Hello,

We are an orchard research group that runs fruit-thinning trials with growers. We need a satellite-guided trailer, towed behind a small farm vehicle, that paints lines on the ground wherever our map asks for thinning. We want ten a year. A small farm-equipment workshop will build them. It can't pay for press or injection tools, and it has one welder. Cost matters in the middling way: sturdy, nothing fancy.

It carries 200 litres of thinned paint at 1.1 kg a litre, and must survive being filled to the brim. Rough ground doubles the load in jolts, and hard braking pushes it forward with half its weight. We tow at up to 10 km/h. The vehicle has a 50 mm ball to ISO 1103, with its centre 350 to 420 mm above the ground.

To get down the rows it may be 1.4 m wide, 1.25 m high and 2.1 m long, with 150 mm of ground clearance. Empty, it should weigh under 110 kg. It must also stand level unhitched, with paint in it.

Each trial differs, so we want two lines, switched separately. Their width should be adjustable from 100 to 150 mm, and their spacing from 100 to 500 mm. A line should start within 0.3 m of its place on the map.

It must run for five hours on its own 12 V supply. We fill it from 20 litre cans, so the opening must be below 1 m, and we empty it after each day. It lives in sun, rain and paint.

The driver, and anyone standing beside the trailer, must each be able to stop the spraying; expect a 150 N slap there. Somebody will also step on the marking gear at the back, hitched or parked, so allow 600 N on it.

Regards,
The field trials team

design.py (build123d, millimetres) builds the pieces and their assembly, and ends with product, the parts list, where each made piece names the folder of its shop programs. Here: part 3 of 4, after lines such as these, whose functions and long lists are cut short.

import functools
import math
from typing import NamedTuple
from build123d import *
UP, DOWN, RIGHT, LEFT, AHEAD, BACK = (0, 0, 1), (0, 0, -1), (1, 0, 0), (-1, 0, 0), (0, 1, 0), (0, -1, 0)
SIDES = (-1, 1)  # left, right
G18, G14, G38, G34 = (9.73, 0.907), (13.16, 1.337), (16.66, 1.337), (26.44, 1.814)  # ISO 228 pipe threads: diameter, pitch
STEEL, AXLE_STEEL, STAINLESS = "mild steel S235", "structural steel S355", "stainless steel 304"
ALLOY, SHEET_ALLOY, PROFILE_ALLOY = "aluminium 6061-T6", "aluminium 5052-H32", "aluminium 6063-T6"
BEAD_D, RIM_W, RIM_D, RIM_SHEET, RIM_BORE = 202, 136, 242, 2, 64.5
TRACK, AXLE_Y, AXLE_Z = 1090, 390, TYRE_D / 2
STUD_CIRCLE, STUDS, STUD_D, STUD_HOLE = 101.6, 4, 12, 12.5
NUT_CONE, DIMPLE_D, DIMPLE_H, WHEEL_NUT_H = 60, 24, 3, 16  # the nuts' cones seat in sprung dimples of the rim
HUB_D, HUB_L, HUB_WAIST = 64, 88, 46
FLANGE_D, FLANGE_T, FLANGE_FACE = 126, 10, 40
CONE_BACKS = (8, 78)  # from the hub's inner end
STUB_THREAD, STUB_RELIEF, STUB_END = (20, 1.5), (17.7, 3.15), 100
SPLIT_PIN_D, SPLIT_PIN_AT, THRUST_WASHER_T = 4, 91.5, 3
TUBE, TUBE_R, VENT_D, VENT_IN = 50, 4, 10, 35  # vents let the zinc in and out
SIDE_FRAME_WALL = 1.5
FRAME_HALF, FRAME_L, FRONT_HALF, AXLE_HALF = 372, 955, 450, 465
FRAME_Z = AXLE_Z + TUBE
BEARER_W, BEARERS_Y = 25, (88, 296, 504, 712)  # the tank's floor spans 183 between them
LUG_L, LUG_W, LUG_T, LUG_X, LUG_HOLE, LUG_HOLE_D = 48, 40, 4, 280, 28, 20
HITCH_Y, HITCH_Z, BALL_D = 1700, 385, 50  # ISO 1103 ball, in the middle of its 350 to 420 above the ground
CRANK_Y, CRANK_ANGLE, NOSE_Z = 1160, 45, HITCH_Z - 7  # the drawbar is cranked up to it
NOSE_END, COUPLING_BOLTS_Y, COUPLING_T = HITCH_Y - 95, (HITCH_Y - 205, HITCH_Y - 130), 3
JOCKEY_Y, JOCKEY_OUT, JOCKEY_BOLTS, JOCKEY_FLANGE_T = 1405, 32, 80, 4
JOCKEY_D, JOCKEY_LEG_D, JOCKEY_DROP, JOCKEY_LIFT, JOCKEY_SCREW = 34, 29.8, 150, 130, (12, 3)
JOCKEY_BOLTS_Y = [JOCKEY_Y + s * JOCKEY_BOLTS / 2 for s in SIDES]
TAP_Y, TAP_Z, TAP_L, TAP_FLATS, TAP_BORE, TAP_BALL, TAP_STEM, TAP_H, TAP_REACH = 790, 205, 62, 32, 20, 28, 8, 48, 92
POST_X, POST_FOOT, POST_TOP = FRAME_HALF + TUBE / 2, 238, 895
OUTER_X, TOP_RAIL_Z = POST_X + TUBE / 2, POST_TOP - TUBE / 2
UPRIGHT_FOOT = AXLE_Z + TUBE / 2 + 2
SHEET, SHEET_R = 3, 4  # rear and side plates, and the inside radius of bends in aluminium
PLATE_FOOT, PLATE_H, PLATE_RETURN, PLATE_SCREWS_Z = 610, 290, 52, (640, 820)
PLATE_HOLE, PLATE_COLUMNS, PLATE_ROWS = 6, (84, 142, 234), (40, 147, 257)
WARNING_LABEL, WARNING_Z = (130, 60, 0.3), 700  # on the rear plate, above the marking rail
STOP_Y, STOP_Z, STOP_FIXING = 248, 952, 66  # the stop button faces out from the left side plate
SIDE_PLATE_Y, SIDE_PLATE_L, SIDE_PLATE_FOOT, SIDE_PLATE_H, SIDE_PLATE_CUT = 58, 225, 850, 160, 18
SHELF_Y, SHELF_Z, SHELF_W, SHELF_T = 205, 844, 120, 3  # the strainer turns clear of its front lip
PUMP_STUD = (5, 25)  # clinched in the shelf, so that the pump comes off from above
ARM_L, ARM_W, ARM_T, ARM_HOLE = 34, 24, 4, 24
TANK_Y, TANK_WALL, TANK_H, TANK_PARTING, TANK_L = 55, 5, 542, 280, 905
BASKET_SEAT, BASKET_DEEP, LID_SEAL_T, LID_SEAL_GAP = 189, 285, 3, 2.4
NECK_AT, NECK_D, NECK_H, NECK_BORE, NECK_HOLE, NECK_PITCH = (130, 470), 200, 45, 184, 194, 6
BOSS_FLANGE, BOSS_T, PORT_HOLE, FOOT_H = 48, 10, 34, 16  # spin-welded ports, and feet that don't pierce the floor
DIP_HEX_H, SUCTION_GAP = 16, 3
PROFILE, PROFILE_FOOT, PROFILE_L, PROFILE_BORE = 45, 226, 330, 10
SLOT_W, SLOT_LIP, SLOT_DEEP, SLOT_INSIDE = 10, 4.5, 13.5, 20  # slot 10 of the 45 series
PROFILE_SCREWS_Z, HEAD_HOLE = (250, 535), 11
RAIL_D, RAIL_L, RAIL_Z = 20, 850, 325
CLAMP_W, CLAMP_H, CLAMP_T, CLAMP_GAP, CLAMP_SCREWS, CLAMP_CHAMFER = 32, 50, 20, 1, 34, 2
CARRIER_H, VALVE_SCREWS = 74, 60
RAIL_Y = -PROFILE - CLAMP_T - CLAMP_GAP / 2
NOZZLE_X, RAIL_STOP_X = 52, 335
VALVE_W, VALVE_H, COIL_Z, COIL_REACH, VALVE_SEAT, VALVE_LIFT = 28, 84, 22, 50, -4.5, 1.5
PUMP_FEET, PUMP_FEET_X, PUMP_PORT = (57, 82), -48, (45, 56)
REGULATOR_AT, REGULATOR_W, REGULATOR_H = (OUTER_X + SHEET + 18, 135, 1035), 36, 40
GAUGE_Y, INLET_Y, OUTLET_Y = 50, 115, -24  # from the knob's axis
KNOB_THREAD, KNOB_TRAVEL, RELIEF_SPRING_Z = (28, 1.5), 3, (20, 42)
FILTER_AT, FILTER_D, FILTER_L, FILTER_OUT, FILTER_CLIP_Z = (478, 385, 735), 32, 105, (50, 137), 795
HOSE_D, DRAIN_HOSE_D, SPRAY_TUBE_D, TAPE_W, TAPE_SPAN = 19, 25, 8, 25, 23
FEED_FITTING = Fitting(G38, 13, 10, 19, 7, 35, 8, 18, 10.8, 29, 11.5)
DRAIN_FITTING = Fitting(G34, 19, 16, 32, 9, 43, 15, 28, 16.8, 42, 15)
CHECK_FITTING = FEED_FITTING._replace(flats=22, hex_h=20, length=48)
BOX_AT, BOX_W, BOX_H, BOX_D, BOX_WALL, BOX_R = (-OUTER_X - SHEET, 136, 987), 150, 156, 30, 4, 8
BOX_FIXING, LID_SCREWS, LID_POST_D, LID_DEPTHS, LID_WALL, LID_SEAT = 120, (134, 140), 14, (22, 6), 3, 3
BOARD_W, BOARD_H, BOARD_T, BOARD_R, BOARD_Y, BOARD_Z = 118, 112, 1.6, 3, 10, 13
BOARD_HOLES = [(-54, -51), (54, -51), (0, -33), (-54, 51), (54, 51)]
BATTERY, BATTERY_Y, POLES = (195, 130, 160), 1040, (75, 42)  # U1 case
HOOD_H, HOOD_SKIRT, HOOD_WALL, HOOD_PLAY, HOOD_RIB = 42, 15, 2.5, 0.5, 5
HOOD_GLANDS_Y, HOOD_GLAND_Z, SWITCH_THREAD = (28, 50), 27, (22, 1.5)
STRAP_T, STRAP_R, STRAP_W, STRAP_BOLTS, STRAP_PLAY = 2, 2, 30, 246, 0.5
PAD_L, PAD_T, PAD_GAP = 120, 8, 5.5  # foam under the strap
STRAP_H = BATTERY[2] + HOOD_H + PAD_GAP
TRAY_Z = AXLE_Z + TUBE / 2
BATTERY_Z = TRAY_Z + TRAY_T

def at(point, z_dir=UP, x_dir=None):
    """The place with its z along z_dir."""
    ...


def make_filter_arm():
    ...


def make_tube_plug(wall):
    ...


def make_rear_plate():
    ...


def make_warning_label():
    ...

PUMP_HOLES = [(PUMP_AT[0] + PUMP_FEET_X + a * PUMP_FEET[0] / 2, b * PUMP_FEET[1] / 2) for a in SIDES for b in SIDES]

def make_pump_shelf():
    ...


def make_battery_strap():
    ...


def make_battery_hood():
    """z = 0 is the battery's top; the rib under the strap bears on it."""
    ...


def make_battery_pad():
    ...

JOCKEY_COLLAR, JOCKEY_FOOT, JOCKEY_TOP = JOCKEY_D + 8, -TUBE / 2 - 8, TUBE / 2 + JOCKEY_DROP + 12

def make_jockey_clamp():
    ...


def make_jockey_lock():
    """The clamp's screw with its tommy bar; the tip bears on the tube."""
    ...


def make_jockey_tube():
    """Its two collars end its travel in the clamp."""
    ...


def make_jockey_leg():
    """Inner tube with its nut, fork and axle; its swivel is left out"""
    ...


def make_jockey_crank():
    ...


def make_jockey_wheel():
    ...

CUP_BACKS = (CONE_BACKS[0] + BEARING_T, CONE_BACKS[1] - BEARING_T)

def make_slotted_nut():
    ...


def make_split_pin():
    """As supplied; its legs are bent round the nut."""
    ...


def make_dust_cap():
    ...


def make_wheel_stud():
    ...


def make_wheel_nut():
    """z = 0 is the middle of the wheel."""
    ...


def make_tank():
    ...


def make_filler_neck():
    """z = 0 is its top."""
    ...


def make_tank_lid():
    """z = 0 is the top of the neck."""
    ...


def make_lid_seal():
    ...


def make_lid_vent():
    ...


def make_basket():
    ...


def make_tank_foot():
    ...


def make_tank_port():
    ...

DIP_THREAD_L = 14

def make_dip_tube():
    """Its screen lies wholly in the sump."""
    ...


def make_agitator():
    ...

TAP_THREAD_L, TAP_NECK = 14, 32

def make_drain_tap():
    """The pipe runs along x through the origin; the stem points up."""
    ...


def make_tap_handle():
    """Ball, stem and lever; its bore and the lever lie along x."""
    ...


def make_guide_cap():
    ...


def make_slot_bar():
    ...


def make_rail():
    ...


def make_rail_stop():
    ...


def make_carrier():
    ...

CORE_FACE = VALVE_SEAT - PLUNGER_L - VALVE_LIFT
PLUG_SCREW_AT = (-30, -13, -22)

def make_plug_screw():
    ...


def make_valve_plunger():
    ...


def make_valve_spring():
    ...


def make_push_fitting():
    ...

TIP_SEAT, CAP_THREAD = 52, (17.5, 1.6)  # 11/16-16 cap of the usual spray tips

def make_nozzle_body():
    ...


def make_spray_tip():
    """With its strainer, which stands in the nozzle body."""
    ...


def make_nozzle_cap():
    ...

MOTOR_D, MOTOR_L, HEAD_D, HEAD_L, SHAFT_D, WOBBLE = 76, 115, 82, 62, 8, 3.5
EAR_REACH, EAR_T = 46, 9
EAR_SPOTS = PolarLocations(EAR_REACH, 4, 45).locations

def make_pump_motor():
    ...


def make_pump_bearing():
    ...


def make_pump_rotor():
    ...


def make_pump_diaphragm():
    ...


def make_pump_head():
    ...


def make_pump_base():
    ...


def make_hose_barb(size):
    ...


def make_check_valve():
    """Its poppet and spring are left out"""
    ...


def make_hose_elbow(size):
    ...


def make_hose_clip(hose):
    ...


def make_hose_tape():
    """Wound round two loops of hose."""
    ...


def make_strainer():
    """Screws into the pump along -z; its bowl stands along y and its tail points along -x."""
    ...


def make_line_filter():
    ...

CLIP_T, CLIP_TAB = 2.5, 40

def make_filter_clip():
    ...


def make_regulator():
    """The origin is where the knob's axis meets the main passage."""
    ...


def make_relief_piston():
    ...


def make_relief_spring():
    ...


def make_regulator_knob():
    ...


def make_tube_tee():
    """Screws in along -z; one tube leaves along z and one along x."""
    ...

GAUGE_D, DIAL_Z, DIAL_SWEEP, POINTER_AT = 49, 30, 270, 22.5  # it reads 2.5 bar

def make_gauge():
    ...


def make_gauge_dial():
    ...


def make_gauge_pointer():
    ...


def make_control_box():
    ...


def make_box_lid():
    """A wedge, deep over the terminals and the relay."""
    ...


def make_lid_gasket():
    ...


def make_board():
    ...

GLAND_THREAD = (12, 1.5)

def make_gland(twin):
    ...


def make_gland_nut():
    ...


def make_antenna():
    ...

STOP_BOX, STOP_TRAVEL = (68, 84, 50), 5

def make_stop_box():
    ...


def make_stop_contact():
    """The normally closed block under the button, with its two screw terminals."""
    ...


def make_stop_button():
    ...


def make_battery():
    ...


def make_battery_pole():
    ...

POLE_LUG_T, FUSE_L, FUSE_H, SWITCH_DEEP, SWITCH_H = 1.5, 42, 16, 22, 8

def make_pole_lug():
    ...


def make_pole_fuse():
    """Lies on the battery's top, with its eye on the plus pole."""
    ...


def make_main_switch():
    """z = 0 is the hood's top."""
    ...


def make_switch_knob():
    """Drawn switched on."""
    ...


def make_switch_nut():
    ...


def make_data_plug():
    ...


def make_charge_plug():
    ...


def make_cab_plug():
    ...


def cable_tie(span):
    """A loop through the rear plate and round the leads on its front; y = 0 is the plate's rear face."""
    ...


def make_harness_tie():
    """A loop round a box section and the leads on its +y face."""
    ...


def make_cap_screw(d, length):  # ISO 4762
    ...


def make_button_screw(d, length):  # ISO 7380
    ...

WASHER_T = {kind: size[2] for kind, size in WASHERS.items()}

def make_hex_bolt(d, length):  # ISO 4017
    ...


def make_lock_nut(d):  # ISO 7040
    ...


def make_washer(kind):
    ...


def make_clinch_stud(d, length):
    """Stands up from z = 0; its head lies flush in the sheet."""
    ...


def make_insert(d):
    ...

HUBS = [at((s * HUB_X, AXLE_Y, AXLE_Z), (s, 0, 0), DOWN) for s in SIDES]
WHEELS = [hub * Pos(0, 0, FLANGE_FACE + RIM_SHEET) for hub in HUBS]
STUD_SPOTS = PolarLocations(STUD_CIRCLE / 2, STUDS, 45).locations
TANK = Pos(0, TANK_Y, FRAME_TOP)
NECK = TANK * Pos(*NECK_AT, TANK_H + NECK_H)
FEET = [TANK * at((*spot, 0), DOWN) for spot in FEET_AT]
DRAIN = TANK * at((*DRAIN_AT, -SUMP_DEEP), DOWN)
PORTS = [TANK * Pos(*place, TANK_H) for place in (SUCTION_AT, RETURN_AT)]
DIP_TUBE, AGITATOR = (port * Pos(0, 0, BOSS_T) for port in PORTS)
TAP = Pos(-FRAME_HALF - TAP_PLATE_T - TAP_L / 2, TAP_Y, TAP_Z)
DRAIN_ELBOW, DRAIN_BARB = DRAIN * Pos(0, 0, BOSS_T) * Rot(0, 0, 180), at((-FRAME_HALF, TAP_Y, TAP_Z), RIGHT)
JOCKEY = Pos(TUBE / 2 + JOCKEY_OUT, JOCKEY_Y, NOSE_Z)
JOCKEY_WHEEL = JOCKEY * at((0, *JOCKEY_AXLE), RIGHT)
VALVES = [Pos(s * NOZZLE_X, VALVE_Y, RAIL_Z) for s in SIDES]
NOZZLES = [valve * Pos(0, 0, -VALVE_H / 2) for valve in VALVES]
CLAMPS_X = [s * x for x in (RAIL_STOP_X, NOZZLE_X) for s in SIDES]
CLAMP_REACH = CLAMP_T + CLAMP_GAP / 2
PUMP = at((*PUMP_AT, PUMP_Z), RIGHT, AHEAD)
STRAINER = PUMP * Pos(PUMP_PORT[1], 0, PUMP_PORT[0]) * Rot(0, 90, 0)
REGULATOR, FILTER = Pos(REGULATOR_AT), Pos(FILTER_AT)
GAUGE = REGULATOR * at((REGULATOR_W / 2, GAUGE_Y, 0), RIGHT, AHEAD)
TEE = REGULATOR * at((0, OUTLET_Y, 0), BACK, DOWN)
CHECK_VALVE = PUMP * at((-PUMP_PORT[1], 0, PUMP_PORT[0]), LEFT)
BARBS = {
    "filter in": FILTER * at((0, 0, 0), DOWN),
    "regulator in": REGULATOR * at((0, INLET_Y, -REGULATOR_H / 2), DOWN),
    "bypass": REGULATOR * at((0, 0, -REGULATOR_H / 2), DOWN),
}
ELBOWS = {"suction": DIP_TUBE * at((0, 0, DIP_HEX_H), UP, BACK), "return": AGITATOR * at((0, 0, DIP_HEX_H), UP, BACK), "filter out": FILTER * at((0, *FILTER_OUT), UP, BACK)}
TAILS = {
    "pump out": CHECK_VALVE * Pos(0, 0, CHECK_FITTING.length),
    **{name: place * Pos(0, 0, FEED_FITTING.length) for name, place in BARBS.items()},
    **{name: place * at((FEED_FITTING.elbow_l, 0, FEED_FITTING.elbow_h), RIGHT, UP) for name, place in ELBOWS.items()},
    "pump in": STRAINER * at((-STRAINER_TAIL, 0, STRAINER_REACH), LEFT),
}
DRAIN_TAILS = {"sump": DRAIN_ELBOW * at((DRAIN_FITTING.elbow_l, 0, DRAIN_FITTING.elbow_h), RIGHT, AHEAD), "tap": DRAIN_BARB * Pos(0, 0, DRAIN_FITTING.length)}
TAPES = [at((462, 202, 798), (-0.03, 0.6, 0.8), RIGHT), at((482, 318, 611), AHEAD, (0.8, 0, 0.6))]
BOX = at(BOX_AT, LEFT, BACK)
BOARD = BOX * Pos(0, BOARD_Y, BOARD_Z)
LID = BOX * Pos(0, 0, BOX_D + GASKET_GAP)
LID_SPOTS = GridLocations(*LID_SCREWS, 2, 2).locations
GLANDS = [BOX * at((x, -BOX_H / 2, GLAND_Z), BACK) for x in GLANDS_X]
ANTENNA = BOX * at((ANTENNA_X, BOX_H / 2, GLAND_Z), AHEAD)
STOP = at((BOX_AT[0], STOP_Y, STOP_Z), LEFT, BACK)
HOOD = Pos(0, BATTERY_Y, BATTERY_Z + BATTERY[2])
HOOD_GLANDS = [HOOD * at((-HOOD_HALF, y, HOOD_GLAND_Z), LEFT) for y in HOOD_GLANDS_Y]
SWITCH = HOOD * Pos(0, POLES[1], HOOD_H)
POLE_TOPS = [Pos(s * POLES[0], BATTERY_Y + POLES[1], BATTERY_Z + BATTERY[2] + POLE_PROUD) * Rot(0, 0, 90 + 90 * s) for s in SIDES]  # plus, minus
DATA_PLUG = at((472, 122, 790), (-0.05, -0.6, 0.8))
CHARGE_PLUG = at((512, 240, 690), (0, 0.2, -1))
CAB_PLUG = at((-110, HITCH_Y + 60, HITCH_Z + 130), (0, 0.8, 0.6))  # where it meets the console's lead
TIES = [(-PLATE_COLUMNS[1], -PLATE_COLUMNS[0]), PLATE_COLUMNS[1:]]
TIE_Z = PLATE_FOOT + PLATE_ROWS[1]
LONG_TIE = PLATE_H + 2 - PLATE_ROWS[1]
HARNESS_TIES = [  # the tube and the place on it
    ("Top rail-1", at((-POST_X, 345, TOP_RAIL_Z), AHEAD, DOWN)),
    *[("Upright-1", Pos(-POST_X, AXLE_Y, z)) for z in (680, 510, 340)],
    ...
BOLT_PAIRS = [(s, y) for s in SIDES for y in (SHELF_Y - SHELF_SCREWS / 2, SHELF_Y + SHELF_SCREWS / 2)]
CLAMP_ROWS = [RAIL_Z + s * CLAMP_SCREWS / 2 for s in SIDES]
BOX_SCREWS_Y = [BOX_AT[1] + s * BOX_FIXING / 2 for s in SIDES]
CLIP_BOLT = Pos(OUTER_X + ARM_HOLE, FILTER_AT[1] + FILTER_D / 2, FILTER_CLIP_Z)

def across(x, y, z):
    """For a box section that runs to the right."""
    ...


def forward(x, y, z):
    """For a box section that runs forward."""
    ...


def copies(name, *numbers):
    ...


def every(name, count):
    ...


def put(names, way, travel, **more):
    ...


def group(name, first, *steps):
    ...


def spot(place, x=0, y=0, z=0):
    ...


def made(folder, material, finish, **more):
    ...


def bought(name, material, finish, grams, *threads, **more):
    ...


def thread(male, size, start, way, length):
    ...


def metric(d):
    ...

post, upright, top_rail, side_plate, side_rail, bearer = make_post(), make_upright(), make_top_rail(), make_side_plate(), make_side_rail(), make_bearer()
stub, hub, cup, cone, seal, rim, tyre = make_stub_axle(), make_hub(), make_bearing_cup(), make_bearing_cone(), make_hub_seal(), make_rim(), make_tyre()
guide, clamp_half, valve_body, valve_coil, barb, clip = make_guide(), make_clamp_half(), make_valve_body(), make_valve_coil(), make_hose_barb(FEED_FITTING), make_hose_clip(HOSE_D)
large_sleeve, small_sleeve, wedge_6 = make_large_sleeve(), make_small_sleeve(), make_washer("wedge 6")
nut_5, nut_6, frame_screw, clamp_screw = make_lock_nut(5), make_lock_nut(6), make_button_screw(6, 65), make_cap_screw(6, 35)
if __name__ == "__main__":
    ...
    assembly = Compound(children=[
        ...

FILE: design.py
        *[at((TUBE / 2 + COUPLING_T + WASHER_T[12], y, NOSE_Z), RIGHT) * make_hex_bolt(12, 80) for y in COUPLING_BOLTS_Y],  # Coupling bolt
        *[at((-TUBE / 2 - COUPLING_T - WASHER_T[12], y, NOSE_Z), LEFT) * make_lock_nut(12) for y in COUPLING_BOLTS_Y],  # Coupling nut
        JOCKEY * make_jockey_clamp(),  # Jockey clamp-1
        JOCKEY * make_jockey_lock(),  # Jockey lock-1
        JOCKEY * make_jockey_tube(),  # Jockey tube-1
        JOCKEY * make_jockey_leg(),  # Jockey leg-1
        JOCKEY * make_jockey_crank(),  # Jockey crank-1
        JOCKEY_WHEEL * make_jockey_wheel(),  # Jockey wheel-1
        *[at((TUBE / 2 + JOCKEY_FLANGE_T, y, NOSE_Z), RIGHT) * make_hex_bolt(8, 70) for y in JOCKEY_BOLTS_Y],  # Jockey bolt
        *[at((-TUBE / 2, y, NOSE_Z), LEFT) * make_washer("large 8") for y in JOCKEY_BOLTS_Y],  # Jockey washer
        *[at((-TUBE / 2 - WASHER_T["large 8"], y, NOSE_Z), LEFT) * make_lock_nut(8) for y in JOCKEY_BOLTS_Y],  # Jockey nut

        *[place * stub for place in HUBS],  # Stub axle
        *[place * hub for place in HUBS],  # Hub
        *[place * Pos(0, 0, z) * turn * cup for place in HUBS for z, turn in zip(CUP_BACKS, (Rot(180, 0, 0), Rot()))],  # Bearing cup
        *[place * Pos(0, 0, z) * turn * cone for place in HUBS for z, turn in zip(CUP_BACKS, (Rot(180, 0, 0), Rot()))],  # Bearing cone
        *[place * Pos(0, 0, -0.5) * seal for place in HUBS],  # Hub seal
        *[place * Pos(0, 0, CONE_BACKS[1]) * make_washer(20) for place in HUBS],  # Axle washer
        *[place * Pos(0, 0, CONE_BACKS[1] + THRUST_WASHER_T) * make_slotted_nut() for place in HUBS],  # Axle nut
        *[place * Pos(0, 0, SPLIT_PIN_AT) * make_split_pin() for place in HUBS],  # Split pin
        *[place * Pos(0, 0, HUB_L) * make_dust_cap() for place in HUBS],  # Dust cap
        *[place * stud * Pos(0, 0, FLANGE_FACE - FLANGE_T) * make_wheel_stud() for place in HUBS for stud in STUD_SPOTS],  # Wheel stud
        *[place * rim for place in WHEELS],  # Rim
        *[place * tyre for place in WHEELS],  # Tyre
        *[place * stud * make_wheel_nut() for place in WHEELS for stud in STUD_SPOTS],  # Wheel nut

        TANK * make_tank(),  # Tank-1
        NECK * make_filler_neck(),  # Filler neck-1
        NECK * make_basket(),  # Basket-1
        NECK * make_tank_lid(),  # Tank lid-1
        NECK * make_lid_seal(),  # Lid seal-1
        NECK * make_lid_vent(),  # Lid vent-1
        *[place * make_tank_foot() for place in FEET],  # Tank foot
        *[place * Pos(0, 0, FOOT_H + LUG_T + WASHER_T["extra large 8"]) * make_hex_bolt(8, 16) for place in FEET],  # Tank bolt
        *[place * Pos(0, 0, FOOT_H + LUG_T) * make_washer("extra large 8") for place in FEET],  # Tank washer
        DRAIN * make_tank_port(),  # Drain port-1
        DRAIN_ELBOW * make_hose_elbow(DRAIN_FITTING),  # Drain elbow-1
        DRAIN_BARB * make_hose_barb(DRAIN_FITTING),  # Drain barb-1
        *[place * Pos(0, 0, -10) * make_hose_clip(DRAIN_HOSE_D) for place in DRAIN_TAILS.values()],  # Drain clip
        TAP * make_drain_tap(),  # Drain tap-1
        TAP * Rot(0, 0, 90) * make_tap_handle(),  # Tap handle-1
        *[place * make_tank_port() for place in PORTS],  # Tank port
        DIP_TUBE * make_dip_tube(),  # Dip tube-1
        AGITATOR * make_agitator(),  # Agitator-1
        *[place * make_hose_elbow(FEED_FITTING) for place in ELBOWS.values()],  # Hose elbow

        *[Pos(s * POST_X, TUBE / 2, POST_FOOT) * post for s in SIDES],  # Post
        *[Pos(s * POST_X, AXLE_Y, UPRIGHT_FOOT) * upright for s in SIDES],  # Upright
        *[forward(s * POST_X, TUBE, TOP_RAIL_Z) * top_rail for s in SIDES],  # Top rail
        *[at((s * FRAME_HALF, y, FRAME_Z), (s, 0, 0)) * large_sleeve for s in SIDES for y in (TUBE / 2, AXLE_Y)],  # Frame sleeve
        *[at((s * FRAME_HALF, TUBE / 2, z), (s, 0, 0)) * small_sleeve for s in SIDES for z in PLATE_SCREWS_Z],  # Plate sleeve
        *[forward(s * POST_X, 0, z) * small_sleeve for s in SIDES for z in PROFILE_SCREWS_Z],  # Guide sleeve
        *[at((s * FRAME_HALF, y, TOP_RAIL_Z), (s, 0, 0)) * small_sleeve for s, y in BOLT_PAIRS],  # Shelf sleeve
        CLIP_BOLT * at((-ARM_HOLE, CLIP_T, 0), AHEAD) * make_filter_arm(),  # Filter arm-1
        *[place * make_tube_plug(SIDE_FRAME_WALL) for s in SIDES for place in (Pos(s * POST_X, TUBE / 2, POST_TOP), forward(s * POST_X, AXLE_Y + TUBE / 2, TOP_RAIL_Z))],  # Frame plug
        *[at((s * (OUTER_X + WASHER_T["wedge 8"]), TUBE / 2, FRAME_Z), (s, 0, 0)) * make_hex_bolt(8, 65) for s in SIDES],  # Post bolt
        *[at((s * (OUTER_X + WASHER_T["large 8"]), AXLE_Y, FRAME_Z), (s, 0, 0)) * make_hex_bolt(8, 120) for s in SIDES],  # Upright bolt
        *[at((s * OUTER_X, TUBE / 2, FRAME_Z), (s, 0, 0)) * make_washer("wedge 8") for s in SIDES],  # Post washer
        *[at((s * OUTER_X, AXLE_Y, FRAME_Z), (s, 0, 0)) * make_washer("large 8") for s in SIDES],  # Upright washer
        *[at((s * (FRAME_HALF - TUBE), AXLE_Y, FRAME_Z), (-s, 0, 0)) * make_washer("large 8") for s in SIDES],  # Upright washer
        *[at((s * (FRAME_HALF - TUBE - WASHER_T["large 8"]), AXLE_Y, FRAME_Z), (-s, 0, 0)) * make_lock_nut(8) for s in SIDES],  # Upright nut
        Pos(0, -SHEET, PLATE_FOOT) * make_rear_plate(),  # Rear plate-1
        at((0, -SHEET, WARNING_Z), BACK) * make_warning_label(),  # Warning label-1
        *[at((s * (OUTER_X + SHEET), TUBE / 2, z), (s, 0, 0)) * frame_screw for s in SIDES for z in PLATE_SCREWS_Z],  # Plate screw
        *[at((s * FRAME_HALF, TUBE / 2, z), (-s, 0, 0)) * nut_6 for s in SIDES for z in PLATE_SCREWS_Z],  # Plate nut
        *[across(x, SIDE_PLATE_Y, SIDE_PLATE_FOOT) * side_plate for x in (-OUTER_X - SHEET, OUTER_X)],  # Side plate
        Pos(0, SHELF_Y, SHELF_Z) * make_pump_shelf(),  # Pump shelf-1
        *[at((s * (OUTER_X + SHEET), y, TOP_RAIL_Z), (s, 0, 0)) * frame_screw for s, y in BOLT_PAIRS],  # Shelf screw
        *[at((s * (FRAME_HALF - SHELF_T), y, TOP_RAIL_Z), (-s, 0, 0)) * nut_6 for s, y in BOLT_PAIRS],  # Shelf nut

        *[Pos(s * POST_X, -PROFILE / 2, PROFILE_FOOT) * guide for s in SIDES],  # Guide
        *[Pos(s * POST_X, -PROFILE / 2, PROFILE_FOOT + PROFILE_L) * make_guide_cap() for s in SIDES],  # Guide cap
        *[at((s * POST_X, SLOT_DEEP - PROFILE, z), BACK) * make_cap_screw(6, 90) for s in SIDES for z in PROFILE_SCREWS_Z],  # Guide screw
        *[at((s * POST_X, TUBE, z), AHEAD) * nut_6 for s in SIDES for z in PROFILE_SCREWS_Z],  # Guide nut
        *[at((s * POST_X, SLOT_LIP - PROFILE, RAIL_Z), AHEAD, UP) * make_slot_bar() for s in SIDES],  # Slot bar
        across(0, RAIL_Y, RAIL_Z) * make_rail(),  # Rail-1
        *[at((s * POST_X, RAIL_Y, RAIL_Z), way) * clamp_half for s in SIDES for way in (AHEAD, BACK)],  # Clamp half
        *[at((x, RAIL_Y, RAIL_Z), AHEAD) * clamp_half for x in CLAMPS_X],  # Clamp half
        *[at((s * POST_X, RAIL_Y - CLAMP_REACH, z), BACK) * wedge_6 for s in SIDES for z in CLAMP_ROWS],  # Height washer
        *[at((s * POST_X, RAIL_Y - CLAMP_REACH - WASHER_T["wedge 6"], z), BACK) * make_cap_screw(6, 55) for s in SIDES for z in CLAMP_ROWS],  # Height screw
        *[at((s * RAIL_STOP_X, RAIL_Y, RAIL_Z), BACK) * make_rail_stop() for s in SIDES],  # Rail stop
        *[at((s * NOZZLE_X, RAIL_Y, RAIL_Z), BACK) * make_carrier() for s in SIDES],  # Carrier
        *[at((x, RAIL_Y + CLAMP_REACH, z), AHEAD) * wedge_6 for x in CLAMPS_X for z in CLAMP_ROWS],  # Clamp washer
        *[at((x, RAIL_Y + CLAMP_REACH + WASHER_T["wedge 6"], z), AHEAD) * clamp_screw for x in CLAMPS_X for z in CLAMP_ROWS],  # Clamp screw
        *[at((s * NOZZLE_X, RAIL_Y - CLAMP_GAP / 2, RAIL_Z + k * VALVE_SCREWS / 2), AHEAD) * make_cap_screw(4, 25) for s in SIDES for k in SIDES],  # Valve screw
        *[place * valve_body for place in VALVES],  # Valve body
        *[place * valve_coil for place in VALVES],  # Valve coil
        *[place * at(PLUG_SCREW_AT, BACK) * make_plug_screw() for place in VALVES],  # Coil plug screw
        *[place * make_valve_plunger() for place in VALVES],  # Valve plunger
        *[place * at((CORE_FACE, 0, COIL_Z), RIGHT) * make_valve_spring() for place in VALVES],  # Valve spring
        *[place * Pos(0, 0, VALVE_H / 2) * make_push_fitting() for place in VALVES],  # Push fitting
        *[place * make_nozzle_body() for place in NOZZLES],  # Nozzle body
        *[place * make_spray_tip() for place in NOZZLES],  # Spray tip
        *[place * make_nozzle_cap() for place in NOZZLES],  # Nozzle cap

        PUMP * make_pump_motor(),  # Pump motor-1
        *[PUMP * Pos(0, 0, z) * make_pump_bearing() for z in (4 - MOTOR_L, -8)],  # Pump bearing
        PUMP * make_pump_rotor(),  # Pump rotor-1
        PUMP * make_pump_diaphragm(),  # Pump diaphragm-1
        PUMP * make_pump_head(),  # Pump head-1
        *[PUMP * ear * Pos(0, 0, EAR_T) * make_cap_screw(4, 16) for ear in EAR_SPOTS],  # Pump head screw
        PUMP * make_pump_base(),  # Pump base-1
        *[Pos(x, SHELF_Y + y, SHELF_Z) * make_clinch_stud(*PUMP_STUD) for x, y in PUMP_HOLES],  # Pump stud
        *[Pos(x, SHELF_Y + y, SHELF_Z + SHELF_T + 10) * nut_5 for x, y in PUMP_HOLES],  # Pump nut
        STRAINER * make_strainer(),  # Strainer-1
        CHECK_VALVE * make_check_valve(),  # Check valve-1
        *[place * barb for place in BARBS.values()],  # Hose barb
        *[place * make_hose_tape() for place in TAPES],  # Hose tape
        *[place * Pos(0, 0, -9) * clip for place in TAILS.values()],  # Hose clip
        FILTER * make_line_filter(),  # Line filter-1
        Pos(*FILTER_AT[:2], FILTER_CLIP_Z) * make_filter_clip(),  # Filter clip-1
        CLIP_BOLT * at((0, 0, 0), BACK) * make_hex_bolt(6, 16),  # Clip bolt-1
        CLIP_BOLT * at((0, CLIP_T + ARM_T, 0), AHEAD) * nut_6,  # Clip nut-1
        REGULATOR * make_regulator(),  # Regulator-1
        REGULATOR * make_relief_piston(),  # Relief piston-1
        REGULATOR * Pos(0, 0, RELIEF_SPRING_Z[0]) * make_relief_spring(),  # Relief spring-1
        REGULATOR * make_regulator_knob(),  # Regulator knob-1
        *[at((OUTER_X, y, BOX_AT[2]), LEFT) * make_button_screw(5, 16) for y in BOX_SCREWS_Y],  # Regulator screw
        *[at((OUTER_X + SHEET + 4, y, BOX_AT[2]), RIGHT) * nut_5 for y in BOX_SCREWS_Y],  # Regulator nut
        TEE * make_tube_tee(),  # Tube tee-1
        GAUGE * make_gauge(),  # Gauge-1
        GAUGE * make_gauge_dial(),  # Gauge dial-1
        GAUGE * make_gauge_pointer(),  # Gauge pointer-1

        BOX * make_control_box(),  # Control box-1
        BOX * Pos(0, 0, BOX_D) * make_lid_gasket(),  # Lid gasket-1
        LID * make_box_lid(),  # Box lid-1
        BOARD * make_board(),  # Board-1
        *[BOARD * Pos(x, y, 0) * make_insert(3) for x, y in BOARD_HOLES],  # Board insert
        *[BOARD * Pos(x, y, BOARD_T) * make_cap_screw(3, 6) for x, y in BOARD_HOLES],  # Board screw
        *[BOX * corner * Pos(0, 0, BOX_D) * make_insert(4) for corner in LID_SPOTS],  # Lid insert
        *[LID * corner * Pos(0, 0, LID_SEAT) * make_cap_screw(4, 12) for corner in LID_SPOTS],  # Lid screw
        *[at((BOX_AT[0], y, BOX_AT[2]), RIGHT) * make_insert(5) for y in BOX_SCREWS_Y],  # Box insert

        *[at((-OUTER_X, y, BOX_AT[2]), RIGHT) * make_button_screw(5, 10) for y in BOX_SCREWS_Y],  # Box screw
        GLANDS[2] * make_gland(twin=True),  # Twin gland-1
        *[place * make_gland(twin=False) for place in (*GLANDS[:2], *GLANDS[3:], *HOOD_GLANDS)],  # Gland
        ANTENNA * make_antenna(),  # Antenna-1
        *[place * at((0, 0, -BOX_WALL), DOWN) * make_gland_nut() for place in (*GLANDS, ANTENNA)],  # Gland nut
        *[place * at((0, 0, -HOOD_WALL), DOWN) * make_gland_nut() for place in HOOD_GLANDS],  # Gland nut
        STOP * make_stop_box(),  # Stop box-1
        STOP * make_stop_contact(),  # Stop contact-1
        STOP * make_stop_button(),  # Stop button-1
        *[at((-OUTER_X, STOP_Y, STOP_Z + s * STOP_FIXING / 2), RIGHT) * make_button_screw(4, 10) for s in SIDES],  # Stop screw
        Pos(0, BATTERY_Y, BATTERY_Z) * make_battery(),  # Battery-1
        *[place * make_battery_pole() for place in POLE_TOPS],  # Battery pole
        Pos(0, BATTERY_Y, BATTERY_Z + STRAP_H - PAD_T) * make_battery_pad(),  # Battery pad-1
        Pos(0, BATTERY_Y, BATTERY_Z) * make_battery_strap(),  # Battery strap-1
        *[Pos(s * STRAP_BOLTS / 2, BATTERY_Y, BATTERY_Z + STRAP_T) * make_hex_bolt(6, 12) for s in SIDES],  # Strap bolt
        *[at((s * STRAP_BOLTS / 2, BATTERY_Y, TRAY_Z), DOWN) * nut_6 for s in SIDES],  # Strap nut
        HOOD * make_battery_hood(),  # Battery hood-1
        SWITCH * make_main_switch(),  # Main switch-1
        SWITCH * make_switch_knob(),  # Switch knob-1
        SWITCH * at((0, 0, -HOOD_WALL), DOWN) * make_switch_nut(),  # Switch nut-1
        POLE_TOPS[0] * make_pole_fuse(),  # Pole fuse-1
        POLE_TOPS[1] * make_pole_lug(),  # Pole lug-1
        *[place * Pos(0, 0, POLE_LUG_T) * make_washer("spring 6") for place in POLE_TOPS],  # Pole washer
        *[place * Pos(0, 0, POLE_LUG_T + WASHER_T["spring 6"]) * make_hex_bolt(6, 12) for place in POLE_TOPS],  # Pole bolt
        DATA_PLUG * make_data_plug(),  # Data plug-1
        CHARGE_PLUG * make_charge_plug(),  # Charge plug-1
        CAB_PLUG * make_cab_plug(),  # Cab plug-1
        *[place * make_harness_tie() for tube, place in HARNESS_TIES],  # Harness tie
        Pos(sum(TIES[0]) / 2, -SHEET, TIE_Z) * cable_tie(TIES[0][1] - TIES[0][0]),  # Short tie-1
        Pos(sum(TIES[1]) / 2, -SHEET, TIE_Z) * cable_tie(TIES[1][1] - TIES[1][0]),  # Middle tie-1
        Pos(-PLATE_COLUMNS[2], -SHEET, TIE_Z + LONG_TIE / 2) * Rot(0, 90, 0) * cable_tie(LONG_TIE),  # Long tie-1
    ])

    GALVANISED, ZINC, GREY, BLACK, BLUE = "#8b9196 galvanised steel", "zinc steel", "#474c54 paint", "black plastic", "#3f8fdc paint"
    COUPLING = "trailer coupling for 50 mm ball, 750 kg, with safety catch"
    BEARING = "tapered roller bearing 30205, cup and cone, 25 x 52 x 16.25"
    WHEEL = "turf wheel 17x7.00-8, tubeless, 4 x 101.6 with cone seats, 310 kg"
    VALVE = "solenoid valve 2/2, normally closed, 12 V 8 W, 2.5 mm seat, FKM seal, 0 to 6 bar"
    PUMP_UNIT = "diaphragm pump with DC motor 12 V 70 W, continuous duty, class F, with thermal cut-out, 8.3 l/min, pressure switch 4.1 bar"
    REGULATOR_UNIT = "bypass pressure regulator 1.7 to 2.9 bar, G3/8"
    GAUGE_UNIT = "sprayer gauge 50 mm, 0 to 6 bar, rear stem G1/4"
    STOP_UNIT = "emergency stop station 68 x 84, 40 mm head, twist release, 1 NC, IP65"
    BATTERY_UNIT = "LiFePO4 battery 12.8 V 40 Ah with BMS protection and thermistor, sealed"
    SWITCH_UNIT = "sealed rotary isolator switch, M22 bush, 12 V 25 A"
    JOCKEY_UNIT = "jockey wheel 34 mm with clamp and self-locking lead screw, wheel 150 x 40, 90 kg"
    TAP_UNIT = "ball valve G3/4, female, lever, DN 20, 30 bar"
    LID_UNIT = "sprayer tank lid 200 with seal and breather"
    pieces = {
        **{name: made(name.lower().replace(" ", "_"), STEEL, GALVANISED)
           for name in ("Rear member", "Side rail", "Bearer", "Front member", "Tank lug", "Tank stop", "Stop plate", "Tap plate", "Axle beam", "Axle plate", "Drawbar",
                        "Drawbar neck", "Drawbar nose", "Battery tray")},
        **{name: made(name.lower().replace(" ", "_"), STEEL, GREY) for name in ("Post", "Upright", "Top rail", "Filter arm")},
        **{name: made(name.lower().replace(" ", "_"), SHEET_ALLOY, GREY) for name in ("Rear plate", "Side plate", "Pump shelf")},
        **{name: made("chassis_sleeve", STEEL, GALVANISED) for name in ("Chassis sleeve", "Jockey sleeve")},
        "Coupling sleeve": made("coupling_sleeve", STEEL, GALVANISED),
        "Rope lug": made("tank_lug", STEEL, GALVANISED),
        "Frame sleeve": made("frame_sleeve", STEEL, GREY),
        **{name: made("small_sleeve", STEEL, GREY) for name in ("Plate sleeve", "Guide sleeve", "Shelf sleeve")},
        "End plate": made("end_plate", STEEL, GALVANISED),
        "Battery strap": made("battery_strap", STEEL, ZINC),
        "Slot bar": made("slot_bar", STEEL, ZINC),
        "Stub axle": made("stub_axle", AXLE_STEEL, GALVANISED),
        "Tank": made("tank", "HDPE", "#f5401e plastic"),
        "Guide": made("guide", PROFILE_ALLOY, "aluminium"),
        "Rail": made("rail", ALLOY, "aluminium"),
        "Clamp half": made("clamp_half", ALLOY, "aluminium"),
        "Rail stop": made("rail_stop", ALLOY, "aluminium"),
        "Carrier": made("carrier", ALLOY, "aluminium"),
        "Control box": made("control_box", "PA12", BLUE),
        "Box lid": made("box_lid", "PA12", BLUE),
        "Battery hood": made("battery_hood", "PA12", GREY),
        "Lid gasket": made("lid_gasket", "foam", "black rubber"),
        "Battery pad": made("battery_pad", "foam", "black rubber"),
        "Board": made("board", "FR4", "green plastic"),

        "Chassis plug": bought("tube end plug for tube 50 x 50 x 1-2.5", "polyethylene", BLACK, 14),
        "Frame plug": bought("tube end plug for tube 50 x 50 x 1-2.5", "polyethylene", "#474c54 plastic", 14),
        "Warning label": bought("self-adhesive outdoor label 130 x 60, laminated: lower both prop legs before stepping on the rail", "PVC", "yellow plastic", 3),
        "Tow ball": bought("tow ball 50 mm, ISO 1103, of the towing vehicle", "steel", "chrome", 890),
        "Coupling head": bought(COUPLING, "galvanised steel", ZINC, 950),
        "Coupling latch": bought(COUPLING, "galvanised steel", ZINC, 350),
        "Jockey clamp": bought(JOCKEY_UNIT, "galvanised steel", ZINC, 390, thread(False, metric(10), (21, 0, 0), RIGHT, 12)),
        "Jockey lock": bought(JOCKEY_UNIT, "galvanised steel", ZINC, 75, thread(True, metric(10), (JOCKEY_D / 2, 0, 0), RIGHT, 26)),
        "Jockey tube": bought(JOCKEY_UNIT, "galvanised steel", ZINC, 440),
        "Jockey leg": bought(JOCKEY_UNIT, "galvanised steel", ZINC, 590),
        "Jockey crank": bought(JOCKEY_UNIT, "galvanised steel", ZINC, 280),
        "Jockey wheel": bought(JOCKEY_UNIT, "rubber", "black rubber", 420),
        "Hub": bought("trailer hub 4 x 101.6, for two 30205 bearings, machined wheel face, 375 kg", "cast iron", "#c9ccce paint", 1450),
        "Bearing cup": bought(BEARING, "bearing steel 100Cr6", "ground steel", 50),
        "Bearing cone": bought(BEARING, "bearing steel 100Cr6", "ground steel", 100),
        "Hub seal": bought("rotary shaft seal 35 x 52 x 7, type AS, nbr", "rubber", "black rubber", 18),
        "Axle nut": bought("slotted nut DIN 937 M20 x 1.5", "steel", ZINC, 36, thread(False, STUB_THREAD, (0, 0, 0), UP, 8)),
        "Split pin": bought("split pin DIN 94, 4 x 36", "mild steel", ZINC, 4),
        "Dust cap": bought("pressed hub cap 52 mm", "steel", "#d8dadb paint", 36, flexible=True),  # only its skirt springs
        "Wheel stud": bought("knurled wheel stud M12 x 1.5 x 32", "steel", ZINC, 37, thread(True, (STUD_D, 1.5), (0, 0, FLANGE_T), UP, 22)),
        "Wheel nut": bought("wheel nut M12 x 1.5, 60 degree cone", "steel", ZINC, 21, thread(False, (STUD_D, 1.5), (0, 0, RIM_SHEET), UP, WHEEL_NUT_H - 0.5)),
        "Rim": bought(WHEEL, STEEL, "#cfd2d4 paint", 2200),
        "Tyre": bought(WHEEL, "rubber", "#2b2a2c rubber", 3500),
        "Filler neck": bought("spin-weld filler neck 200, buttress thread", "HDPE", BLACK, 230, thread(True, (NECK_D, NECK_PITCH), (0, 0, -2), DOWN, 36)),
        "Basket": bought("filler basket 184 x 285, 30 mesh", "PP", "white plastic", 240),
        "Tank lid": bought(LID_UNIT, "PP", "#c9ccd2 plastic", 420, thread(False, (NECK_D, NECK_PITCH), (0, 0, -2), DOWN, 26)),
        "Lid seal": bought(LID_UNIT, "rubber EPDM", "black rubber", 11),
        "Lid vent": bought(LID_UNIT, "PP", "#e8323c plastic", 40),
        "Tank foot": bought("spin-weld pad with blind M8 stainless insert", "HDPE", BLACK, 30, thread(False, metric(8), (0, 0, FOOT_H), DOWN, 13)),
        **{name: bought("spin-weld fitting G3/4", "HDPE", BLACK, 14, thread(False, G34, (0, 0, BOSS_T), DOWN, BOSS_T + TANK_WALL)) for name in ("Drain port", "Tank port")},
        **{name: bought(kind, "PP", BLACK, 65, thread(True, G34, (0, 0, 0), DOWN, DIP_THREAD_L), thread(False, G38, (0, 0, DIP_HEX_H), DOWN, 14))
           for name, kind in (("Dip tube", "screw-in dip tube G3/4 to G3/8 with screen"), ("Agitator", "screw-in jet agitator G3/4 to G3/8, four jets of 1.8 mm"))},
        "Drain elbow": bought("elbow hose barb fitting R3/4, hose 19 mm, polypropylene", "PP", BLACK, 24, thread(True, G34, (0, 0, 0), DOWN, DRAIN_FITTING.elbow_thread_l)),
        "Drain barb": bought("hose barb fitting G3/4, hose 19 mm, straight, polypropylene", "PP", BLACK, 13, thread(True, G34, (0, 0, 0), DOWN, DRAIN_FITTING.thread_l)),
        "Drain clip": bought("ear hose clip 26 mm, stainless", STAINLESS, "stainless steel", 4),
        "Drain tap": bought(TAP_UNIT, "brass", "nickel", 260, *[thread(False, G34, (s * TAP_L / 2, 0, 0), (-s, 0, 0), TAP_THREAD_L) for s in SIDES]),
        "Tap handle": bought(TAP_UNIT, "steel", "red plastic", 70),
        "Hose elbow": bought("elbow hose barb fitting R3/8, hose 13 mm, brass", "brass", "brass", 58, thread(True, G38, (0, 0, 0), DOWN, FEED_FITTING.elbow_thread_l)),
        "Hose barb": bought("hose barb fitting G3/8, hose 13 mm, straight, brass", "brass", "nickel", 36, thread(True, G38, (0, 0, 0), DOWN, FEED_FITTING.thread_l)),
        "Check valve": bought("anti-siphon check valve G3/8, hose 13 mm, opens at 0.2 bar", "brass", "nickel", 70, thread(True, G38, (0, 0, 0), DOWN, CHECK_FITTING.thread_l)),
        "Hose tape": bought("PVC tape 25 mm", "PVC", BLACK, 3, flexible=True),
        "Hose clip": bought("ear hose clip 20 mm, stainless", STAINLESS, "stainless steel", 3),
        "Guide cap": bought("end cap for profile 45 x 45", "PA6", "#3a3d42 plastic", 8),
        "Valve body": bought(VALVE, STAINLESS, "stainless steel", 380, thread(True, metric(6), (-COIL_REACH, 0, COIL_Z), RIGHT, 5),
                             thread(False, G18, (0, 0, VALVE_H / 2), DOWN, 8), thread(False, G14, (0, 0, -VALVE_H / 2), UP, 10),
                             *[thread(False, metric(4), (0, VALVE_W / 2, s * VALVE_SCREWS / 2), BACK, 6.5) for s in SIDES]),
        "Valve coil": bought(VALVE, "PA6", "#22262a plastic", 130, thread(False, metric(6), (-COIL_REACH, 0, COIL_Z), RIGHT, 5),
                             thread(False, metric(3), PLUG_SCREW_AT, AHEAD, 14)),
        "Coil plug screw": bought(VALVE, STAINLESS, "stainless steel", 2, thread(True, metric(3), (0, 0, 0), DOWN, 10)),
        "Valve plunger": bought(VALVE, "stainless steel 430", "stainless steel", 8),
        "Valve spring": bought(VALVE, STAINLESS, "stainless steel", 0.3),
        "Push fitting": bought("push-in fitting G1/8, 8 mm tube, straight, 10 bar", "brass", "nickel", 17, thread(True, G18, (0, 0, 0), DOWN, 6)),
        "Nozzle body": bought("nozzle body G1/4 to 11/16-16", STAINLESS, "stainless steel", 110, thread(True, G14, (0, 0, 0), UP, 8),
                              thread(True, CAP_THREAD, (0, 0, -40), DOWN, TIP_SEAT - 40)),
        "Spray tip": bought("flat fan spray tip 2503, 25 degrees, with 50 mesh strainer", STAINLESS, "stainless steel", 10),
        "Nozzle cap": bought("nozzle cap 11/16-16", "PA6", "white plastic", 6, thread(False, CAP_THREAD, (0, 0, -41), DOWN, 13)),
        "Pump motor": bought(PUMP_UNIT, "steel", "#c4c7cc paint", 1050, *[thread(False, metric(4), ear.position, DOWN, EAR_T) for ear in EAR_SPOTS]),
        "Pump bearing": bought(PUMP_UNIT, "bearing steel 100Cr6", "steel", 12),
        "Pump rotor": bought(PUMP_UNIT, "steel", "copper", 900),
        "Pump diaphragm": bought(PUMP_UNIT, "TPE", "black rubber", 15),
        "Pump head": bought(PUMP_UNIT, "PP", BLACK, 520, *[thread(False, G38, (s * PUMP_PORT[1], 0, PUMP_PORT[0]), (-s, 0, 0), 11) for s in SIDES]),
        "Pump base": bought(PUMP_UNIT, "steel", "black paint", 190),
        "Strainer": bought("suction strainer G3/8, 50 mesh, hose 13 mm", "PP", "white plastic", 45, thread(True, G38, (0, 0, 0), DOWN, 9)),
        "Line filter": bought("in-line filter G3/8, 50 mesh, stainless, 10 bar", STAINLESS, "stainless steel", 620, thread(False, G38, (0, 0, 0), UP, 10),
                              thread(False, G38, (0, *FILTER_OUT), DOWN, 14)),
        "Filter clip": bought("P-clip 32 mm, band 20 wide, rubber-lined steel, M6", "steel", "black rubber", 30),
        "Regulator": bought(REGULATOR_UNIT, "PP-GF30", BLACK, 260, thread(True, KNOB_THREAD, (0, 0, 45), DOWN, 22),
                            thread(False, G14, (REGULATOR_W / 2, GAUGE_Y, 0), LEFT, 12), thread(False, G14, (0, OUTLET_Y, 0), AHEAD, 10),
                            *[thread(False, G38, (0, y, -REGULATOR_H / 2), UP, 10) for y in (0, INLET_Y)]),
        "Relief piston": bought(REGULATOR_UNIT, "acetal (POM)", "white plastic", 4),
        "Relief spring": bought(REGULATOR_UNIT, STAINLESS, "stainless steel", 3),
        "Regulator knob": bought(REGULATOR_UNIT, "PP", "#e8323c plastic", 30, thread(False, KNOB_THREAD, (0, 0, 33), UP, 15)),
        "Tube tee": bought("push-in run tee G1/4, 8 mm tube, brass", "brass", "brass", 70, thread(True, G14, (0, 0, 0), DOWN, 8)),
        "Gauge": bought(GAUGE_UNIT, STEEL, "black paint", 90, thread(True, G14, (0, 0, 0), DOWN, 11)),
        "Gauge dial": bought(GAUGE_UNIT, "aluminium", "white paint", 10),
        "Gauge pointer": bought(GAUGE_UNIT, "aluminium", "black paint", 0.2),
        **{name: bought(f"nylon dome gland M12 x 1.5, long thread, with sealing ring, for {leads}, IP68", "PA6", BLACK, 4, thread(True, GLAND_THREAD, (0, 0, 0), DOWN, 9))
           for name, leads in (("Gland", "a lead of 3.5 to 7 mm"), ("Twin gland", "two leads of 3.5 mm"))},
        "Gland nut": bought("brass locknut M12 x 1.5, 15 across flats", "brass", "nickel", 2, thread(False, GLAND_THREAD, (0, 0, 0), UP, 3)),
        "Antenna": bought("helical GNSS antenna L1/L2, 3.3 V 15 mA, M12 stud with sealing ring, U.FL lead", "PC", BLACK, 20, thread(True, GLAND_THREAD, (0, 0, 0), DOWN, 9)),
        "Stop box": bought(STOP_UNIT, "ABS", "yellow plastic", 130, *[thread(False, metric(4), (0, s * STOP_FIXING / 2, 0), UP, 10) for s in SIDES]),
        "Stop contact": bought(STOP_UNIT, "PA6 with silver contacts", "#8a8d90 plastic", 18),
        "Stop button": bought(STOP_UNIT, "PA6", "red plastic", 14),
        "Battery": bought(BATTERY_UNIT, "ABS", "#b9bcba plastic", 4230),
        "Battery pole": bought(BATTERY_UNIT, "brass", "brass", 34, thread(False, metric(6), (0, 0, 0), DOWN, 12)),
        "Main switch": bought(SWITCH_UNIT, "PA6", BLACK, 40, thread(True, SWITCH_THREAD, (0, 0, 0), DOWN, 12)),
        "Switch knob": bought(SWITCH_UNIT, "PA6", "red plastic", 8),
        "Switch nut": bought("plastic panel nut M22 x 1.5, 27 across flats", "PA6", BLACK, 2, thread(False, SWITCH_THREAD, (0, 0, 0), UP, 4)),
        "Pole fuse": bought("blade fuse holder with M6 eye, and fuse 15 A", "PA6", "red plastic", 20),
        "Pole lug": bought("ring terminal M6, 4 to 6 mm2", "copper", "tin", 4),
        "Data plug": bought("sealed in-line data socket, 4 pins, with cap", "PA6", "#8fce3c plastic", 12),
        "Cab plug": bought("sealed in-line cab socket, 7 pins, 12 V 3 A, with cap", "PA6", BLACK, 25),
        "Charge plug": bought("sealed in-line charging socket 12 V 10 A, with cap", "PA6", BLACK, 28),
        **{name: bought(f"cable tie 4.8 x {length}, nylon, 220 N", "PA6", BLACK, 2, flexible=True)
           for name, length in (("Short tie", 200), ("Middle tie", 300), ("Long tie", 370), ("Harness tie", 300))},
        **{name: bought("wedge-locking washer pair M6, 6.5 x 10.8 x 1.8", "stainless steel 316", "stainless steel", 0.8) for name in ("Height washer", "Clamp washer")},
        "Post washer": bought("wedge-locking washer pair M8, 8.7 x 13.5 x 2.5", "steel", ZINC, 1.5),
        **{name: bought("large or penny washer ISO7093 M8, 24 x 2, zinc steel", "steel", ZINC, 6) for name in ("Upright washer", "Jockey washer")},
        "Tank washer": bought("extra large washer ISO 7094 M8, 9 x 28 x 3", "steel", ZINC, 13),
        "Pole washer": bought("spring lock washer M6, DIN 127 B, 6.1 x 11.8 x 1.6", "zinc steel", ZINC, 0.9),
        **{name: {"bought": size, **({"finish": "stainless steel"} if size.startswith(("ISO4762", "ISO7380")) else {})} for size, names in {
            "ISO4017 M12x80": ["Coupling bolt"], "ISO4017 M8x120": ["Upright bolt"], "ISO4017 M8x70": ["Jockey bolt"], "ISO4017 M8x65": ["Post bolt"], "ISO4017 M8x16": ["Tank bolt"],
            "ISO4017 M6x16": ["Clip bolt"], "ISO4017 M6x12": ["Strap bolt", "Pole bolt"],
            "ISO4762 M6x90": ["Guide screw"], "ISO4762 M6x55": ["Height screw"], "ISO4762 M6x35": ["Clamp screw"], "ISO4762 M4x25": ["Valve screw"],
            "ISO4762 M4x16": ["Pump head screw"], "ISO4762 M4x12": ["Lid screw"], "ISO4762 M3x6": ["Board screw"],
            "ISO7380 M6x65": ["Plate screw", "Shelf screw"], "STUD M5x25": ["Pump stud"], "ISO7380 M5x16": ["Regulator screw"],
            "ISO7380 M5x10": ["Box screw"], "ISO7380 M4x10": ["Stop screw"],
            "ISO7040 M12": ["Coupling nut"], "ISO7040 M8": ["Upright nut", "Jockey nut"], "ISO7040 M6": ["Plate nut", "Shelf nut", "Guide nut", "Clip nut", "Strap nut"],
            "ISO7040 M5": ["Pump nut", "Regulator nut"], "ISO7089 M20": ["Axle washer"], "ISO7089 M12": ["Coupling washer"],
            "INSERT M3x5": ["Board insert"], "INSERT M4x8": ["Lid insert"], "INSERT M5x7": ["Box insert"],
        }.items() for name in names},
    }

    NAMED_SIDES = ((1, -1, "left"), (2, 1, "right"))
    bodies = {
        "trailer": [],
        "vehicle": ["Tow ball-1"],
        "rail": ["Rail-1", *every("Slot bar", 2), *every("Height screw", 4), *every("Height washer", 4), *every("Clamp half", 6), *every("Rail stop", 2),
                 *every("Clamp screw", 4), *every("Clamp washer", 4)],
        "pump rotor": ["Pump rotor-1"],
        "knob": ["Regulator knob-1"],
        "relief piston": ["Relief piston-1"],
        "stop button": ["Stop button-1"],
        "pointer": ["Gauge pointer-1"],
        "switch knob": ["Switch knob-1"],
        "tap handle": ["Tap handle-1"],
        **{f"jockey {name}": [f"Jockey {name}-1"] for name in ("tube", "leg", "crank", "wheel")},
    }
    for n, s, side in NAMED_SIDES:
        bodies[f"{side} wheel"] = [f"{name}-{n}" for name in ("Hub", "Hub seal", "Dust cap", "Rim", "Tyre")] + copies("Bearing cup", 2 * n - 1, 2 * n)
        bodies[f"{side} wheel"] += [f"{name}-{STUDS * n - k}" for name in ("Wheel stud", "Wheel nut") for k in range(STUDS)]
        bodies[f"{side} carrier"] = [f"{name}-{n}" for name in ("Carrier", "Valve body", "Valve coil", "Coil plug screw", "Valve spring")]
        bodies[f"{side} carrier"] += [f"{name}-{n}" for name in ("Push fitting", "Nozzle body", "Spray tip", "Nozzle cap")]
        bodies[f"{side} carrier"] += [f"Clamp half-{6 + n}", *copies("Valve screw", 2 * n - 1, 2 * n)]
        bodies[f"{side} carrier"] += [f"Clamp {name}-{k + 2 * n}" for name in ("screw", "washer") for k in (3, 4)]
        bodies[f"{side} plunger"] = [f"Valve plunger-{n}"]

    # MIG welds on the steel; the tank's fittings are spin-welded.
    # Screws without a lock nut or locking washer get medium thread locker (not screws in plastic); the wheel nuts get 90 N m; pipe threads get PTFE tape.
    welds = [("Drawbar-1", name) for name in ("Axle beam-1", *copies("Bearer", 3, 4), "Front member-1", "Battery tray-1", "Drawbar neck-1")]
    welds += [("Drawbar nose-1", name) for name in ("Drawbar neck-1", "Rope lug-1", *every("Coupling sleeve", 2), *every("Jockey sleeve", 2))]
    welds += [("Filter arm-1", "Upright-2"), ("Tap plate-1", "Side rail-1")]
    welds += list(zip(every("Tank lug", 4), copies("Bearer", 1, 1, 4, 4))) + list(zip(every("Stop plate", 4), copies("Bearer", 1, 1) + every("Side rail", 2)))
    welds += [(fitting, "Tank-1") for fitting in (*every("Tank foot", 4), *every("Tank port", 2), "Drain port-1", "Filler neck-1")]
    presses = [("Pump diaphragm-1", "Pump head-1"), *[(stud, "Pump shelf-1") for stud in every("Pump stud", 4)]]
    presses += [(insert, "Control box-1") for insert in (*every("Board insert", len(BOARD_HOLES)), *every("Lid insert", 4), *every("Box insert", 2))]
    for n, s, side in NAMED_SIDES:
        welds += [(f"Side rail-{n}", name) for name in ("Rear member-1", "Front member-1", "Axle beam-1", *every("Bearer", len(BEARERS_Y)))]
        welds += [(f"Stub axle-{n}", f"Axle plate-{n}"), (f"Axle plate-{n}", "Axle beam-1")]
        welds += [(f"End plate-{n}", "Rear member-1"), (f"Tank stop-{n}", "Front member-1"), (f"Stub axle-{n}", "Axle beam-1"), (f"Top rail-{n}", f"Post-{n}"),
                  (f"Top rail-{n}", f"Upright-{n}")]
        welds += [(f"Chassis sleeve-{n}", f"Side rail-{n}"), (f"Frame sleeve-{2 * n - 1}", f"Post-{n}"), (f"Frame sleeve-{2 * n}", f"Upright-{n}")]
        welds += [(f"{use} sleeve-{2 * n - k}", f"{tube}-{n}") for use, tube in (("Plate", "Post"), ("Guide", "Post"), ("Shelf", "Top rail")) for k in (0, 1)]
        presses += [(name, f"Hub-{n}") for name in bodies[f"{side} wheel"] if name.startswith(("Bearing cup", "Hub seal", "Dust cap", "Wheel stud"))]
        presses += [(f"Chassis plug-{n}", "Front member-1"), (f"Frame plug-{2 * n - 1}", f"Post-{n}"), (f"Frame plug-{2 * n}", f"Top rail-{n}"), (f"Guide cap-{n}", f"Guide-{n}")]
    joins = [[*pair, "weld"] for pair in welds] + [[*pair, "press"] for pair in presses]
    joins += [["Battery pad-1", "Battery strap-1", "glue"], ["Warning label-1", "Rear plate-1", "glue"]]  # their self-adhesive backs
    joins += [["Filter clip-1", "Line filter-1", "clamp"], *[[f"{size} tie-1", "Rear plate-1", "tie"] for size in ("Short", "Middle", "Long")]]
    joins += [[f"Harness tie-{n}", tube, "tie"] for n, (tube, place) in enumerate(HARNESS_TIES, 1)]

    # The slot bars end at the heads of the guide screws; a carrier ends at its stop or at the other valve.
    BAR_REACH = CLAMP_H / 2 + 5
    HEIGHT_RANGE = [PROFILE_SCREWS_Z[0] + BAR_REACH - RAIL_Z, PROFILE_SCREWS_Z[1] - BAR_REACH - RAIL_Z]
    OUTWARD, INWARD = RAIL_STOP_X - CLAMP_W - NOZZLE_X, 2 * NOZZLE_X - COIL_REACH - VALVE_W / 2
    KNOB_TURN = 360 * KNOB_TRAVEL / KNOB_THREAD[1]
    joints = [
        {"name": "hitch", "type": "ball", "on": "trailer", "moves": "vehicle", "at": [0, HITCH_Y, HITCH_Z], "axis": UP,
         "range": {"tilt": [-20, 20], "lean": [-20, 20], "turn": [-60, 60]}, "holds_by": "load"},
        {"name": "height", "type": "slide", "on": "trailer", "moves": "rail", "at": [0, RAIL_Y, RAIL_Z], "axis": UP, "range": HEIGHT_RANGE,
         "holds_by": ["Clamp half-1", "Guide-1"]},
        {"name": "pump", "type": "hinge", "on": "trailer", "moves": "pump rotor", "at": spot(PUMP), "axis": RIGHT},
        {"name": "pressure", "type": "screw", "on": "trailer", "moves": "knob", "at": REGULATOR_AT, "axis": UP, "pitch": KNOB_THREAD[1],
         "range": [-KNOB_TURN, KNOB_TURN], "comes_out": True},
        {"name": "bypass", "type": "slide", "on": "trailer", "moves": "relief piston", "at": REGULATOR_AT, "axis": UP, "range": [0, 2], "holds_by": "load"},
        {"name": "gauge", "type": "hinge", "on": "trailer", "moves": "pointer", "at": spot(GAUGE, z=DIAL_Z), "axis": LEFT,
         "range": [POINTER_AT - DIAL_SWEEP / 2, POINTER_AT + DIAL_SWEEP / 2], "holds_by": "load"},
        {"name": "power", "type": "hinge", "on": "trailer", "moves": "switch knob", "at": spot(SWITCH), "axis": UP, "range": [0, 90],
         "holds_by": ["Switch knob-1", "Main switch-1"]},
        {"name": "drain", "type": "hinge", "on": "trailer", "moves": "tap handle", "at": spot(TAP), "axis": UP, "range": [0, 90], "holds_by": ["Tap handle-1", "Drain tap-1"]},
        # To park it level, the jockey wheel is dropped in its clamp and then wound down.
        {"name": "jockey drop", "type": "slide", "on": "trailer", "moves": "jockey tube", "at": spot(JOCKEY), "axis": DOWN, "range": [0, JOCKEY_DROP],
         "holds_by": ["Jockey lock-1", "Jockey tube-1"]},
        {"name": "jockey lift", "type": "slide", "on": "jockey tube", "moves": "jockey leg", "at": spot(JOCKEY), "axis": DOWN, "range": [0, JOCKEY_LIFT],
         "holds_by": ["Jockey leg-1", "Jockey tube-1"]},
        {"name": "jockey crank", "type": "hinge", "on": "jockey tube", "moves": "jockey crank", "at": spot(JOCKEY, z=JOCKEY_TOP), "axis": UP},
        {"name": "jockey wheel", "type": "hinge", "on": "jockey leg", "moves": "jockey wheel", "at": spot(JOCKEY_WHEEL), "axis": LEFT},
        {"name": "stop", "type": "slide", "on": "trailer", "moves": "stop button", "at": spot(STOP), "axis": RIGHT, "range": [0, STOP_TRAVEL],
         "holds_by": ["Stop button-1", "Stop box-1"]},
    ]
    for n, s, side in NAMED_SIDES:
        joints += [
            {"name": f"{side} wheel", "type": "hinge", "on": "trailer", "moves": f"{side} wheel", "at": spot(WHEELS[n - 1]), "axis": LEFT},
            {"name": f"{side} carrier", "type": "slide", "on": "rail", "moves": f"{side} carrier", "at": [s * NOZZLE_X, RAIL_Y, RAIL_Z], "axis": [s, 0, 0],
             "range": [-INWARD, OUTWARD], "holds_by": [f"Carrier-{n}", "Rail-1"]},
            {"name": f"{side} valve", "type": "slide", "on": f"{side} carrier", "moves": f"{side} plunger", "at": spot(VALVES[n - 1], z=COIL_Z), "axis": LEFT,
             "range": [0, VALVE_LIFT]},
        ]

    order = [
        group("rear bearer", "Bearer-1", put(copies("Stop plate", 1, 2), BACK, 20), put(copies("Tank lug", 1, 2), AHEAD, 20)),
        group("front bearer", "Bearer-4", put(copies("Tank lug", 3, 4), AHEAD, 20)),
        group("axle", "Axle beam-1", put("Stub axle-1", LEFT, 90), put("Stub axle-2", RIGHT, 90), put("Axle plate-1", LEFT, 160), put("Axle plate-2", RIGHT, 160)),
        group("drawbar", "Drawbar-1", put("Drawbar neck-1", AHEAD, 40), put("Drawbar nose-1", AHEAD, 40), put([*every("Coupling sleeve", 2), *every("Jockey sleeve", 2)], RIGHT, 60),
              put("Rope lug-1", DOWN, 20)),
        {"put": ["Rear member-1"]},
        put("End plate-1", LEFT, 20), put("End plate-2", RIGHT, 20), put(every("Side rail", 2), AHEAD, 30), put(copies("Stop plate", 3, 4), UP, 40), put("Tap plate-1", LEFT, 20),
        put("@rear bearer", UP, 70), put(copies("Bearer", 2, 3), UP, 70), put("@front bearer", UP, 70), put("Front member-1", AHEAD, 30),
        put("Chassis sleeve-1", LEFT, 60), put("Chassis sleeve-2", RIGHT, 60), put(every("Tank stop", 2), UP, 30),
        put("@axle", DOWN, 30), put("@drawbar", DOWN, 70), put("Battery tray-1", UP, 70),
        # The chassis is galvanised now; each side frame is powder-coated before its plugs go in.
        put("Chassis plug-1", LEFT, 30), put("Chassis plug-2", RIGHT, 30),
        put(["Coupling head-1", "Coupling latch-1"], UP, 70), put(copies("Coupling washer", 1, 2), LEFT, 20), put(copies("Coupling washer", 3, 4), RIGHT, 20),
        put(every("Coupling bolt", 2), RIGHT, 90), put(every("Coupling nut", 2), LEFT, 30),
        put([f"Jockey {name}-1" for name in ("clamp", "lock", "tube", "leg", "crank", "wheel")], RIGHT, 40),
        put(every("Jockey bolt", 2), RIGHT, 90), put(every("Jockey washer", 2), LEFT, 25), put(every("Jockey nut", 2), LEFT, 25),
        put("Drain barb-1", RIGHT, 30), put(["Drain tap-1", "Tap handle-1"], LEFT, 30),
        group("tank", "Tank-1", put([*every("Tank foot", 4), "Drain port-1"], DOWN, 30), put(every("Tank port", 2), UP, 20), put("Filler neck-1", UP, 20),
              put("Drain elbow-1", DOWN, 20), put(["Dip tube-1", "Agitator-1"], UP, TANK_H + 60), put(every("Hose elbow", 2), UP, 20),
              put("Basket-1", UP, BASKET_DEEP + 20), put(["Tank lid-1", "Lid seal-1", "Lid vent-1"], UP, 40)),
        put("@tank", UP, 250), put(every("Tank washer", 4), DOWN, 20), put(every("Tank bolt", 4), DOWN, 30),
        put(["Battery-1", *every("Battery pole", 2)], UP, 70), put("Pole fuse-1", UP, 20), put("Pole lug-1", UP, 20), put(every("Pole washer", 2), UP, 20),
        put(every("Pole bolt", 2), UP, 20),
